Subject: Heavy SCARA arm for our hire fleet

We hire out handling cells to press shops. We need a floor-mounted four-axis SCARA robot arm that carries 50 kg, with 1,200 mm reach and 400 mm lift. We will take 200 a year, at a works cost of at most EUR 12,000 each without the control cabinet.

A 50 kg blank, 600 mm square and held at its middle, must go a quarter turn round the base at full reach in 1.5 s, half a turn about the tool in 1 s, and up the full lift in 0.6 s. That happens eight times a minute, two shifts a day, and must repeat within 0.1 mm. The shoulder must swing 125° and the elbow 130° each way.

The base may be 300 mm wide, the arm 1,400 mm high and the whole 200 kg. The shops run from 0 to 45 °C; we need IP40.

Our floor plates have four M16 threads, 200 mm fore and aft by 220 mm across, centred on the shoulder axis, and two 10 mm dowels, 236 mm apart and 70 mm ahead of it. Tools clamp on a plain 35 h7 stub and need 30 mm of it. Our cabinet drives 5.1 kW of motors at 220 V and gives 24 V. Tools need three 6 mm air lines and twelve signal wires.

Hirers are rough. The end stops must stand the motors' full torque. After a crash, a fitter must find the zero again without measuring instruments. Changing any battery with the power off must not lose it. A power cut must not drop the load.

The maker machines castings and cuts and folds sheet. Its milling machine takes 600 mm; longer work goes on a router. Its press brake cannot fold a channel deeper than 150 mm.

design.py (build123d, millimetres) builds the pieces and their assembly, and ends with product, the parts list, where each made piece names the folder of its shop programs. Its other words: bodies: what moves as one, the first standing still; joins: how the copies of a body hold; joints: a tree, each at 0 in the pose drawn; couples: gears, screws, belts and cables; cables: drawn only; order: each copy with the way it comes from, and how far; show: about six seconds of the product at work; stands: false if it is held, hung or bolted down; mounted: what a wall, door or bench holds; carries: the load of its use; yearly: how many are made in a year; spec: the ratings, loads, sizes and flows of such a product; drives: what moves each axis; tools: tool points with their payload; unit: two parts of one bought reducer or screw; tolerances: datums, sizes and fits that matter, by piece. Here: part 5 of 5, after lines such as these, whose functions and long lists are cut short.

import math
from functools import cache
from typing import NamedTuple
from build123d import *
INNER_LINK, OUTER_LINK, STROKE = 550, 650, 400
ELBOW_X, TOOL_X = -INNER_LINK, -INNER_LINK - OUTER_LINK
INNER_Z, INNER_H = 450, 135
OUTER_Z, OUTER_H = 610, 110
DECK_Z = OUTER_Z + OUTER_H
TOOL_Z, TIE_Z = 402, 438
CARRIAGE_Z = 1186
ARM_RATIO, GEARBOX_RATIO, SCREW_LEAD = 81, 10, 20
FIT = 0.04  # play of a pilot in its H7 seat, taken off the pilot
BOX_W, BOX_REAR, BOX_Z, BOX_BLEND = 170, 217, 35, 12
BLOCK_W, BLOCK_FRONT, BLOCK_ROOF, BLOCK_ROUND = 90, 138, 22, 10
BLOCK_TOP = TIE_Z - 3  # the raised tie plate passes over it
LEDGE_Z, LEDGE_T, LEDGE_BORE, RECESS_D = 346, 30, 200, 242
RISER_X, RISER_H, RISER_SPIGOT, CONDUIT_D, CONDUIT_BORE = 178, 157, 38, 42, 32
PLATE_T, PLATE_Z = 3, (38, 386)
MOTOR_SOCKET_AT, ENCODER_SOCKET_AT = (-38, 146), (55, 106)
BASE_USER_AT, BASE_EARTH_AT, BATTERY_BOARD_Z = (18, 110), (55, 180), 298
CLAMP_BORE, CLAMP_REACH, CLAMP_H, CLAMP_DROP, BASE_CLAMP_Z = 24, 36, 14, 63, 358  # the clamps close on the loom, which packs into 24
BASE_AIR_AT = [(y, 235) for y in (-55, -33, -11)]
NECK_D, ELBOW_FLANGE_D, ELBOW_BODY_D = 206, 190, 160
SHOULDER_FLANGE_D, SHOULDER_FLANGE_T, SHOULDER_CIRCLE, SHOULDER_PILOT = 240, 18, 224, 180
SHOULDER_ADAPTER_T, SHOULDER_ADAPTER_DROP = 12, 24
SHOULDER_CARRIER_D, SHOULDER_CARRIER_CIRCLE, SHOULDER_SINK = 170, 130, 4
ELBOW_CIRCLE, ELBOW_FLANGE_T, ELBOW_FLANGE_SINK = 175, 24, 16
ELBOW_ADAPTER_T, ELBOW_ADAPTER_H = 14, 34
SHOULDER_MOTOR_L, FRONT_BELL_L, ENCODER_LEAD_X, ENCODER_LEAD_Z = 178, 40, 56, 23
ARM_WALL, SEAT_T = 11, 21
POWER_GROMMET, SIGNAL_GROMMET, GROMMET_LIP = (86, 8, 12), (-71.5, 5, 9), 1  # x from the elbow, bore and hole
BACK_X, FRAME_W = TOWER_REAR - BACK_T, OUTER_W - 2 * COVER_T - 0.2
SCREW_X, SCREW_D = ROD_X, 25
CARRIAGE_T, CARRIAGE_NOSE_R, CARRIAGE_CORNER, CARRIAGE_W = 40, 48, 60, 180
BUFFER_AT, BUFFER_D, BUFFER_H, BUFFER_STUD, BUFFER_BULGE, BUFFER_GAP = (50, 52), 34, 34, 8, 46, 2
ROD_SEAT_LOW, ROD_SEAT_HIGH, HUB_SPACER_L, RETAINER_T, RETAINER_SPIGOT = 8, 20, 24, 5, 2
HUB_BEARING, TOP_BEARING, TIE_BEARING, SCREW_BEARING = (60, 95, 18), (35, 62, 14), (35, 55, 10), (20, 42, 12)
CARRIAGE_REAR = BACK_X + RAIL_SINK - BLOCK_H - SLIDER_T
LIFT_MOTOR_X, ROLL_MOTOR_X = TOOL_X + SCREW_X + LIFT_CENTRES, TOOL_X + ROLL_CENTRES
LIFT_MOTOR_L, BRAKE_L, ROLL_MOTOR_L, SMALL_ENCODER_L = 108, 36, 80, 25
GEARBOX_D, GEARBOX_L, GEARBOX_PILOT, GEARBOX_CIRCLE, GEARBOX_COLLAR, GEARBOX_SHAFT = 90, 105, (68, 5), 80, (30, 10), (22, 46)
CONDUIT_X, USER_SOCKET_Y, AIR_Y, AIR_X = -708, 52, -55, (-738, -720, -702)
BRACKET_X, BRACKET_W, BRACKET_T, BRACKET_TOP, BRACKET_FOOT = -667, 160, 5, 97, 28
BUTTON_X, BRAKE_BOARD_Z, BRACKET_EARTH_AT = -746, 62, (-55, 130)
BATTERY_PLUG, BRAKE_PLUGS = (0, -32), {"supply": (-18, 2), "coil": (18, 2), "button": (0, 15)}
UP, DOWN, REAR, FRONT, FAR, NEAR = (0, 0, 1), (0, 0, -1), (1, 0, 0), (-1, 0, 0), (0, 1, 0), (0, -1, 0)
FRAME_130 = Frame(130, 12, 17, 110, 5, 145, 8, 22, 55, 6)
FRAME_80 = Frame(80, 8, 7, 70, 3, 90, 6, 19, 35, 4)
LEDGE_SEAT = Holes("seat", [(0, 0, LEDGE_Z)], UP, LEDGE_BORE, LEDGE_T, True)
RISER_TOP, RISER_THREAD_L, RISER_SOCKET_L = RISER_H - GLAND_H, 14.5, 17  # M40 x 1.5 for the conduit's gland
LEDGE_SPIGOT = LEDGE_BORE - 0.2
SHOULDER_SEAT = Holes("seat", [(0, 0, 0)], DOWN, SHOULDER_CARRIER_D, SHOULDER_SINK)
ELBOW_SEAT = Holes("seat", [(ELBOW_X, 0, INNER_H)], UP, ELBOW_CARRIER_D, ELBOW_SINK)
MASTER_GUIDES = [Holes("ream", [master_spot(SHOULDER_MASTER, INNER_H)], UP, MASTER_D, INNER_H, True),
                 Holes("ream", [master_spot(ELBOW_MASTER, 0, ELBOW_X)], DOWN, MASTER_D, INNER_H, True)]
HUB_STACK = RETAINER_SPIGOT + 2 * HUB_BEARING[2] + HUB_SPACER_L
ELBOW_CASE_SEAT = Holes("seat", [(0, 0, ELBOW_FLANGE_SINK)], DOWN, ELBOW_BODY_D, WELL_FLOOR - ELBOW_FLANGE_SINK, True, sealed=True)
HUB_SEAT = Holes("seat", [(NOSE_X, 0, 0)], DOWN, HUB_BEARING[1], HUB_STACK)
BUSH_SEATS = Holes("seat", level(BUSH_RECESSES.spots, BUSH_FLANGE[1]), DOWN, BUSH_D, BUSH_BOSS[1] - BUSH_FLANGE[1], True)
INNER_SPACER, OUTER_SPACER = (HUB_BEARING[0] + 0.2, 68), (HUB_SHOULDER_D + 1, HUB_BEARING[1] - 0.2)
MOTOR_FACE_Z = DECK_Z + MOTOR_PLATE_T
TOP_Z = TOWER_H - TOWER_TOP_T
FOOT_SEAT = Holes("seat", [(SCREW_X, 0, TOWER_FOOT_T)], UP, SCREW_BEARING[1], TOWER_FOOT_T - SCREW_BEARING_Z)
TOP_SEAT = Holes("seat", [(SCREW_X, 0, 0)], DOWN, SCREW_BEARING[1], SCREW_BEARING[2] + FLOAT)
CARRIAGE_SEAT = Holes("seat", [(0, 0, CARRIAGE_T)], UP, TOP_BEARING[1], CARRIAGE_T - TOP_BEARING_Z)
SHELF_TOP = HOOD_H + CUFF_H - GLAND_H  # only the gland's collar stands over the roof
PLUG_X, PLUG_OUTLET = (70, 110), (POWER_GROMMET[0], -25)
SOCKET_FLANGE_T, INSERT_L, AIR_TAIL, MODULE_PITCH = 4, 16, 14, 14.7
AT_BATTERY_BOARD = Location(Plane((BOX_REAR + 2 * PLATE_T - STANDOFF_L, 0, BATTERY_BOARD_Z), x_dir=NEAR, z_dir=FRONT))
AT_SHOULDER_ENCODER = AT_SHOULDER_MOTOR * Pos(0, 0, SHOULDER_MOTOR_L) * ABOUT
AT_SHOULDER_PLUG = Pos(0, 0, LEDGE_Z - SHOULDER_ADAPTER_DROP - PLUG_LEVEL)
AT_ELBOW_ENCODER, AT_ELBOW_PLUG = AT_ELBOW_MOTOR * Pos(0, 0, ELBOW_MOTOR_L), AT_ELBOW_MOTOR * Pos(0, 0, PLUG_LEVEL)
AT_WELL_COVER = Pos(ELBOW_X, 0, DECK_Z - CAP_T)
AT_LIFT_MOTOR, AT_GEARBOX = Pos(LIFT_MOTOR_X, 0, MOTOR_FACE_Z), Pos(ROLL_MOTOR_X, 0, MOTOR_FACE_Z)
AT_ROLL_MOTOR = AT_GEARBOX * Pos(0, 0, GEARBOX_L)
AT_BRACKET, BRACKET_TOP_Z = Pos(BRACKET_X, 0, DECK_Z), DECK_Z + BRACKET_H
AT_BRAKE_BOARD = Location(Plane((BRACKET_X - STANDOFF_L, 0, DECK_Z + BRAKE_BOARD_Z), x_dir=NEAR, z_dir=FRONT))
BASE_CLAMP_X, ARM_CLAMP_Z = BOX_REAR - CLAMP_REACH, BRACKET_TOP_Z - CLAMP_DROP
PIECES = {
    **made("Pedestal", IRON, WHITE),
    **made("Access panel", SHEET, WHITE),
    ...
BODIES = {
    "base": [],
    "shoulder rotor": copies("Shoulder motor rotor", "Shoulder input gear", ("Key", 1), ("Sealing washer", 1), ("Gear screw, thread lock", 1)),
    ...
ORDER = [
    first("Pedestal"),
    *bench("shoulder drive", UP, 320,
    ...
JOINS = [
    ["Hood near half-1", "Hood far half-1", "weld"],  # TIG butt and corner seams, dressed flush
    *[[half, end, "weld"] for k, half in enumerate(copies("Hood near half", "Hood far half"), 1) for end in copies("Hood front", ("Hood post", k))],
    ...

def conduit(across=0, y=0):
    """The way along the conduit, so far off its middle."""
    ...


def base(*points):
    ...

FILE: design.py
def arm(*points):
    return [["outer arm", list(p), list(way)] for p, way in points]


def over(source, across, y):
    """From the back of a connector up the rear box, through clamp, riser, conduit and gland, and out of the arm's clamp."""
    x, source_y, z = source
    return [*base((source, FRONT), ((x - 35, source_y, z + 25), UP), ((RISER_X + across - 8, y, BASE_CLAMP_Z - 55), UP),
                  ((BASE_CLAMP_X + across, y, BASE_CLAMP_Z), UP), ((RISER_X + across, y, BLOCK_TOP - BLOCK_ROOF), UP)),
            *conduit(across, y), *arm(((CONDUIT_X - across, y, ARM_CLAMP_Z - CLAMP_H / 2), DOWN))]


def lead(d, finish, *runs):
    return {"d": d, "finish": finish, "through": [p for run in runs for p in run]}


def spot(at, x, y, z):
    return tuple((at * Pos(x, y, z)).position)


INSERT_X = BOX_REAR + PLATE_T - INSERT_L
POWER, SIGNAL, AIR, EARTH = "#d9701e rubber", "#2f7d4a rubber", "#2a6fd0 plastic", "#b5c222 plastic"
LEAD_Y, LEAD_X = FRAME_80.size / 2 + 7, 14


def motor_pin(row):
    return INSERT_X, MOTOR_SOCKET_AT[0], MOTOR_SOCKET_AT[1] + 14 * row - 35


def encoder_pin(dy, dz):
    return INSERT_X, ENCODER_SOCKET_AT[0] + dy, ENCODER_SOCKET_AT[1] + dz


# Rails, all from the controller's cabinet. It holds the breaker, and each drive trips on its motor's overload. The stop circuit brakes
# the axes, opens the brake's relay, and cuts the four drives once the brake has closed; without power, the drives short their motors:
#   220 V three-phase from each servo drive, by the motor socket's 40 A poles: shoulder 10 A (30 A peak), elbow 8 A (24 A), lift 6 A (18 A),
#   roll 4 A (12 A), each motor on its own shielded 4-core lead (shoulder 2.5 mm2, elbow 1.5 mm2, the others 1.0 mm2).
#   24 V 0.5 A and the brake's relay contact, by the motor socket's 10 A poles and a 3-core lead to the brake board; from there one pair
#   to the brake, one to the release button.
#   5 V 0.2 A and RS-485 for each encoder, by the encoder socket, each on its own shielded lead.
#   3.6 V from either of the battery board's two cell holders to the four encoder leads, at the encoder socket.
#   Earth from the motor socket to the connector plate's stud, on to the bracket's stud, and to each motor by its fourth core.
#   User: 12 wires (50 V 1 A) from socket to socket, and three 6 mm air tubes (8 bar).
CABLES = [
    lead(CONDUIT_D, "#1a1a1a rubber", conduit()),
    lead(9, POWER, base((motor_pin(0), FRONT), ((150, -25, 115), FRONT), (spot(AT_SHOULDER_PLUG, PLUG_OUTLET[0], 0, PLUG_OUTLET[1] - 40), UP),
                        (spot(AT_SHOULDER_PLUG, PLUG_OUTLET[0], 0, PLUG_OUTLET[1]), UP))),
    lead(5, SIGNAL, base((encoder_pin(0, -5), FRONT), ((135, 22, 112), FRONT), (spot(AT_SHOULDER_ENCODER, -ENCODER_LEAD_X, 0, ENCODER_LEAD_Z), FRONT))),
    lead(8, POWER, over(motor_pin(1), -3.5, 4), arm(
        ((CONDUIT_X, -3, 760), DOWN), ((-672, -12, 701), REAR), ((ELBOW_X - 77, -45, 702), (0.5, -0.87, 0)), ((ELBOW_X, -89, 698), REAR),
        ((ELBOW_X + 77, -45, 688), (0.5, 0.87, 0)), (spot(AT_WELL_COVER, POWER_GROMMET[0], 0, 0), UP), (spot(AT_ELBOW_PLUG, PLUG_OUTLET[0], 0, PLUG_OUTLET[1]), UP))),
    lead(5, SIGNAL, over(encoder_pin(-5, 0), -8.5, -1.5), arm(
        ((CONDUIT_X + 8, 4, 760), DOWN), ((-672, 4, 699), REAR), ((ELBOW_X - 90, 0, 698), REAR), (spot(AT_WELL_COVER, SIGNAL_GROMMET[0], 0, 0), UP),
        (spot(AT_ELBOW_ENCODER, SIGNAL_GROMMET[0], 0, 7), UP), (spot(AT_ELBOW_ENCODER, -ENCODER_LEAD_X, 0, ENCODER_LEAD_Z), REAR))),
    lead(7, POWER, over(motor_pin(2), 8.5, 0), arm(((-730, -35, 830), (-0.5, -0.85, -0.2)), ((-775, -66, 825), FRONT), ((-850, -62, 815), FRONT),
                                                   (spot(AT_LIFT_MOTOR, LEAD_X, -LEAD_Y, LIFT_MOTOR_L - 25), FRONT))),
    lead(5, SIGNAL, over(encoder_pin(5, 0), 7, 6), arm(((-728, 35, 845), (-0.5, 0.85, 0)), ((-770, 62, 858), FRONT), ((-850, 58, 882), FRONT),
                                                         (spot(AT_LIFT_MOTOR, LEAD_X, LEAD_Y, LIFT_MOTOR_L + BRAKE_L + SMALL_ENCODER_L / 2), FRONT))),
    lead(7, POWER, over(motor_pin(3), 0.5, -2.5), arm(((-726, -22, 850), (-0.7, -0.7, 0)), ((-755, -44, 872), (-0.6, -0.2, 0.77)),
                                                       (spot(AT_ROLL_MOTOR, LEAD_X, -LEAD_Y, ROLL_MOTOR_L - 25), FRONT))),
    lead(5, SIGNAL, over(encoder_pin(0, 5), 3, 3), arm(((-727, 20, 858), (-0.7, 0.7, 0)), ((-750, 42, 895), (-0.2, 0.1, 0.97)),
                                                       (spot(AT_ROLL_MOTOR, LEAD_X, LEAD_Y, ROLL_MOTOR_L + SMALL_ENCODER_L / 2), FRONT))),
    lead(4, "grey rubber", over(motor_pin(4), -9.5, 3), arm(((-715, 16, 815), DOWN), (spot(AT_BRAKE_BOARD, *BRAKE_PLUGS["supply"], 8), REAR))),
    lead(4, "grey rubber", arm((spot(AT_BRAKE_BOARD, *BRAKE_PLUGS["coil"], 8), FRONT), ((-765, -58, 800), FRONT), ((-850, -54, 840), FRONT),
                               (spot(AT_LIFT_MOTOR, LEAD_X, -LEAD_Y, LIFT_MOTOR_L + BRAKE_L / 2), FRONT))),
    lead(3, "grey rubber", arm((spot(AT_BRAKE_BOARD, *BRAKE_PLUGS["button"], 8), FRONT), ((BUTTON_X + 8, 0, 850), UP), ((BUTTON_X, 0, BRACKET_TOP_Z - 18), UP))),
    lead(4, "grey rubber", base((spot(AT_BATTERY_BOARD, *BATTERY_PLUG, 8), FRONT), ((186, 25, 290), UP), ((175, 45, 325), FAR), ((165, 62, 290), DOWN),
                                ((180, 55, 130), DOWN), (encoder_pin(0, 0), REAR))),  # its loop lets the cover come out by 150
    lead(3, EARTH, base((motor_pin(5), FRONT), ((185, 0, BASE_EARTH_AT[1]), FAR), ((BOX_REAR - 1.5, BASE_EARTH_AT[0] - 6, BASE_EARTH_AT[1]), (0.7, 0.7, 0)))),
    lead(3, EARTH, base(((BOX_REAR - 1.5, BASE_EARTH_AT[0], BASE_EARTH_AT[1] + 6), (-0.7, 0, 0.7))), over((BOX_REAR, 40, 215), -9, -5)[1:],
         arm(((-690, -30, 866), NEAR), ((BRACKET_X - BRACKET_T - 1.5, BRACKET_EARTH_AT[0], DECK_Z + BRACKET_EARTH_AT[1] + 6), (0.7, 0, -0.7)))),
    lead(6, "grey rubber", over((INSERT_X, *BASE_USER_AT), 2, 8.5), arm(((CONDUIT_X, 30, 858), FAR), ((CONDUIT_X, USER_SOCKET_Y, 885), UP),
                                                                         ((CONDUIT_X, USER_SOCKET_Y, BRACKET_TOP_Z - INSERT_L), UP))),
    *[lead(6, AIR, over((BOX_REAR + PLATE_T - AIR_TAIL, *start), across, y),
           arm((((CONDUIT_X - across + x) / 2, (y + AIR_Y) / 2, 858), (x - CONDUIT_X + across, AIR_Y - y, 0)), ((x, AIR_Y, 885), UP),
               ((x, AIR_Y, BRACKET_TOP_Z - AIR_TAIL), UP)))
      for start, x, (across, y) in zip(BASE_AIR_AT, AIR_X, ((6, -6.5), (0.5, -9), (-5, -7)))],
]


# ---------------------------------------------------------------- Sizes that the maker holds closely
def bore(holes, size="H7", **more):
    """A band on each of these holes, taken halfway down."""
    return [{"at": list(Vector(p) - Vector(holes.out) * holes.depth / 2), "d": holes.d, "size": size, **more} for p in holes.spots]


def skin(d, z, size):
    return [{"at": [0, d / 2, z], "size": size}]


def floor(holes, place):
    """A band on the depth of this seat, taken near its wall."""
    return [{"at": list(Vector(holes.spots[0]) - Vector(holes.out) * holes.depth + Vector(0, holes.d / 2 - 1.5)), "place": place}]


def spacer_length(bore, outside):
    y = (bore + outside) / 4
    return {"datums": [[0, y, 0]], "features": [{"at": [0, y, HUB_SPACER_L], "place": 0.005}]}


TOLERANCES = {
    "Pedestal": {"datums": [[0, LEDGE_BORE / 2 + 10, LEDGE_Z], [0, LEDGE_BORE / 2, LEDGE_Z - 10]], "features": bore(LEDGE_SEAT, "H9")},
    "Shoulder adapter": {"features": skin(LEDGE_SPIGOT, -10, "h9") + skin(SHOULDER_PILOT, 5, "H7")
                         + skin(FRAME_130.pilot, 3 - SHOULDER_ADAPTER_DROP, "H7")},
    "Inner arm": {"datums": [[0, 45, SHOULDER_SINK], [0, SHOULDER_CARRIER_D / 2, SHOULDER_SINK / 2]],
                  "features": [f for holes in (SHOULDER_SEAT, ELBOW_SEAT) for f in bore(holes, position=0.1)] + floor(ELBOW_SEAT, 0.05)
                  + [f for holes in MASTER_GUIDES for f in bore(holes._replace(depth=ARM_WALL))]},
    "Outer arm": {"datums": [[0, ELBOW_BODY_D / 2 + 2, ELBOW_FLANGE_SINK], [0, ELBOW_BODY_D / 2, ELBOW_FLANGE_SINK + 4]],
                  "features": bore(ELBOW_CASE_SEAT) + bore(HUB_SEAT, position=0.1) + floor(HUB_SEAT, 0.05) + bore(BUSH_SEATS, position=0.1)},
    "Elbow adapter": {"features": skin(ELBOW_BODY_D - FIT, -7, "h7") + skin(FRAME_130.pilot, ELBOW_ADAPTER_H - 3, "H7")},
    "Spline hub": {"features": skin(HUB_BEARING[0], HUB_STACK / 2, "js6")},
    "Inner spacer": spacer_length(*INNER_SPACER),
    "Outer spacer": spacer_length(*OUTER_SPACER),
    "Tower foot": {"datums": [[SCREW_X, 50, 0], [BACK_X, 95, 5]], "features": bore(FOOT_SEAT, position=0.05) + floor(FOOT_SEAT, 0.05)},
    "Tower top": {"datums": [[SCREW_X, 50, 0], [BACK_X, 95, 5]], "features": bore(TOP_SEAT, position=0.05)},
    "Lift carriage": {"datums": [[SCREW_X, 50, CARRIAGE_T], [CARRIAGE_REAR, 0, CARRIAGE_T / 2]], "features": bore(CARRIAGE_SEAT) + floor(CARRIAGE_SEAT, 0.05)},
    "together": [["Tower back", "Tower foot"], ["Tower back", "Tower top"]],  # reamed through the back once the screw stands parallel to the rail
}


def hinge(name, carrier, moves, x, z, limit=None):
    return {"name": name, "type": "hinge", "on": carrier, "moves": moves, "at": [x, 0, z], "axis": list(UP), **({"range": [-limit, limit]} if limit else {})}


product = {
    "name": "Four-axis SCARA robot arm, 1200 mm, 50 kg",
    "yearly": 200,
    "pieces": PIECES,
    "bodies": BODIES,
    "joins": JOINS,
    # The ranges are the controller's; stops and buffers stand just past them. It keeps a lowered tool off the pedestal, and the outer arm
    # off the conduit: with the shoulder past 75 degrees, the elbow folds the same way to 145 only.
    # Mastering: shoulder and elbow at 0 with the gauge pin through the inner arm's guides, the lift on a gauge block between tie plate
    # and spline nut, the roll with a pin through the shaft's cross hole against a guide rod.
    "joints": [
        hinge("shoulder", "base", "inner arm", 0, INNER_Z, 140),
        hinge("elbow", "inner arm", "outer arm", ELBOW_X, OUTER_Z, 150),
        {"name": "lift", "type": "slide", "on": "outer arm", "moves": "lift frame", "at": [TOOL_X, 0, CARRIAGE_Z], "axis": list(UP), "range": [-STROKE, 0]},
        hinge("roll", "lift frame", "tool shaft", TOOL_X, CARRIAGE_Z, 360),
        hinge("shoulder rotor", "base", "shoulder rotor", 0, LEDGE_Z),
        hinge("elbow rotor", "outer arm", "elbow rotor", ELBOW_X, DECK_Z),
        hinge("ball screw", "outer arm", "ball screw", TOOL_X + SCREW_X, DECK_Z),
        hinge("lift rotor", "outer arm", "lift rotor", LIFT_MOTOR_X, MOTOR_FACE_Z),
        hinge("spline hub", "outer arm", "spline hub", TOOL_X, OUTER_Z),
        hinge("gearbox output", "outer arm", "gearbox output", ROLL_MOTOR_X, MOTOR_FACE_Z),
        hinge("roll rotor", "outer arm", "roll rotor", ROLL_MOTOR_X, MOTOR_FACE_Z + GEARBOX_L),
        hinge("arm swivel", "outer arm", "arm swivel", CONDUIT_X, DECK_Z + SHELF_TOP),
        hinge("base swivel", "base", "base swivel", RISER_X, BLOCK_TOP + RISER_TOP),
    ],
    "couples": [
        {"follows": "shoulder rotor", "drive": "shoulder", "ratio": ARM_RATIO, "between": ["Shoulder input gear-1", "Shoulder reducer output-1"], "unit": True},
        {"follows": "elbow rotor", "drive": "elbow", "ratio": -ARM_RATIO, "between": ["Elbow input gear-1", "Elbow reducer output-1"], "unit": True},
        {"follows": "ball screw", "drive": "lift", "ratio": -360 / SCREW_LEAD, "between": ["Ball screw-1", "Ball nut-1"], "unit": True},
        {"follows": "lift rotor", "drive": "ball screw", "between": ["Lift motor pulley-1", "Screw pulley-1"], "belt": "Lift belt-1"},
        {"follows": "spline hub", "drive": "roll", "ratio": 1, "between": ["Spline nut-1", "Spline shaft-1"], "unit": True},
        {"follows": "gearbox output", "drive": "spline hub", "between": ["Roll motor pulley-1", "Hub pulley-1"], "belt": "Roll belt-1"},
        {"follows": "roll rotor", "drive": "gearbox output", "ratio": GEARBOX_RATIO, "between": ["Roll gearbox input-1", "Roll gearbox output-1"], "unit": True},
    ],
    "drives": [  # motor torque x ratio x efficiency (cycloidal 0.8, screw and planetary with belt 0.9); the peak is three times that.
        # The speeds are the top speeds; the controller lowers speed and acceleration with the payload and the pose
        {"joint": "shoulder", "by": ["Shoulder motor stator-1", "Shoulder motor rotor-1"], "rated": 415, "peak": 1245, "speed": 315},
        {"joint": "elbow", "by": ["Elbow motor stator-1", "Elbow motor rotor-1"], "rated": 310, "peak": 930, "speed": 315},
        {"joint": "lift", "by": ["Lift motor stator-1", "Lift motor rotor-1"], "rated": 900, "peak": 2700, "speed": 1000, "brake": True},
        {"joint": "roll", "by": ["Roll motor stator-1", "Roll motor rotor-1"], "rated": 26, "peak": 78, "speed": 1200},
    ],
    "tools": [{"on": "Spline shaft-1", "at": [TOOL_X, 0, TOOL_Z], "payload_kg": 50}],
    "carries": [{"on": ["Spline shaft-1"], "newtons": 490}],
    "cables": CABLES,
    "order": ORDER,
    "show": [
        {"move": {"shoulder": 35, "elbow": 55, "roll": -90}, "seconds": 1.2},
        {"move": {"lift": -350}, "seconds": 0.7},
        {"move": {"lift": 0}, "seconds": 0.7},
        {"move": {"shoulder": -30, "elbow": -80, "roll": 200}, "seconds": 1.5},
        {"move": {"lift": -300}, "seconds": 0.6},
        {"move": {"lift": 0}, "seconds": 0.6},
        {"move": {"shoulder": 0, "elbow": 0, "roll": 0}, "seconds": 1.3},
    ],
    "tolerances": TOLERANCES,
    "stands": False,
    "mounted": ["Pedestal-1"],
    "spec": {"grams": 178000, "volts": 220, "watts": 5100, "ip": 40, "celsius": [0, 45],  # the mounting plate closes the pedestal from below
             # the loaded lift's overrun at full speed, through its buffers
             "loads": [{"on": "Tower top-1", "newtons": 8400, "way": list(UP), "at": [TOOL_X + BUFFER_AT[0], 0, DECK_Z + TOP_Z]}]},
}
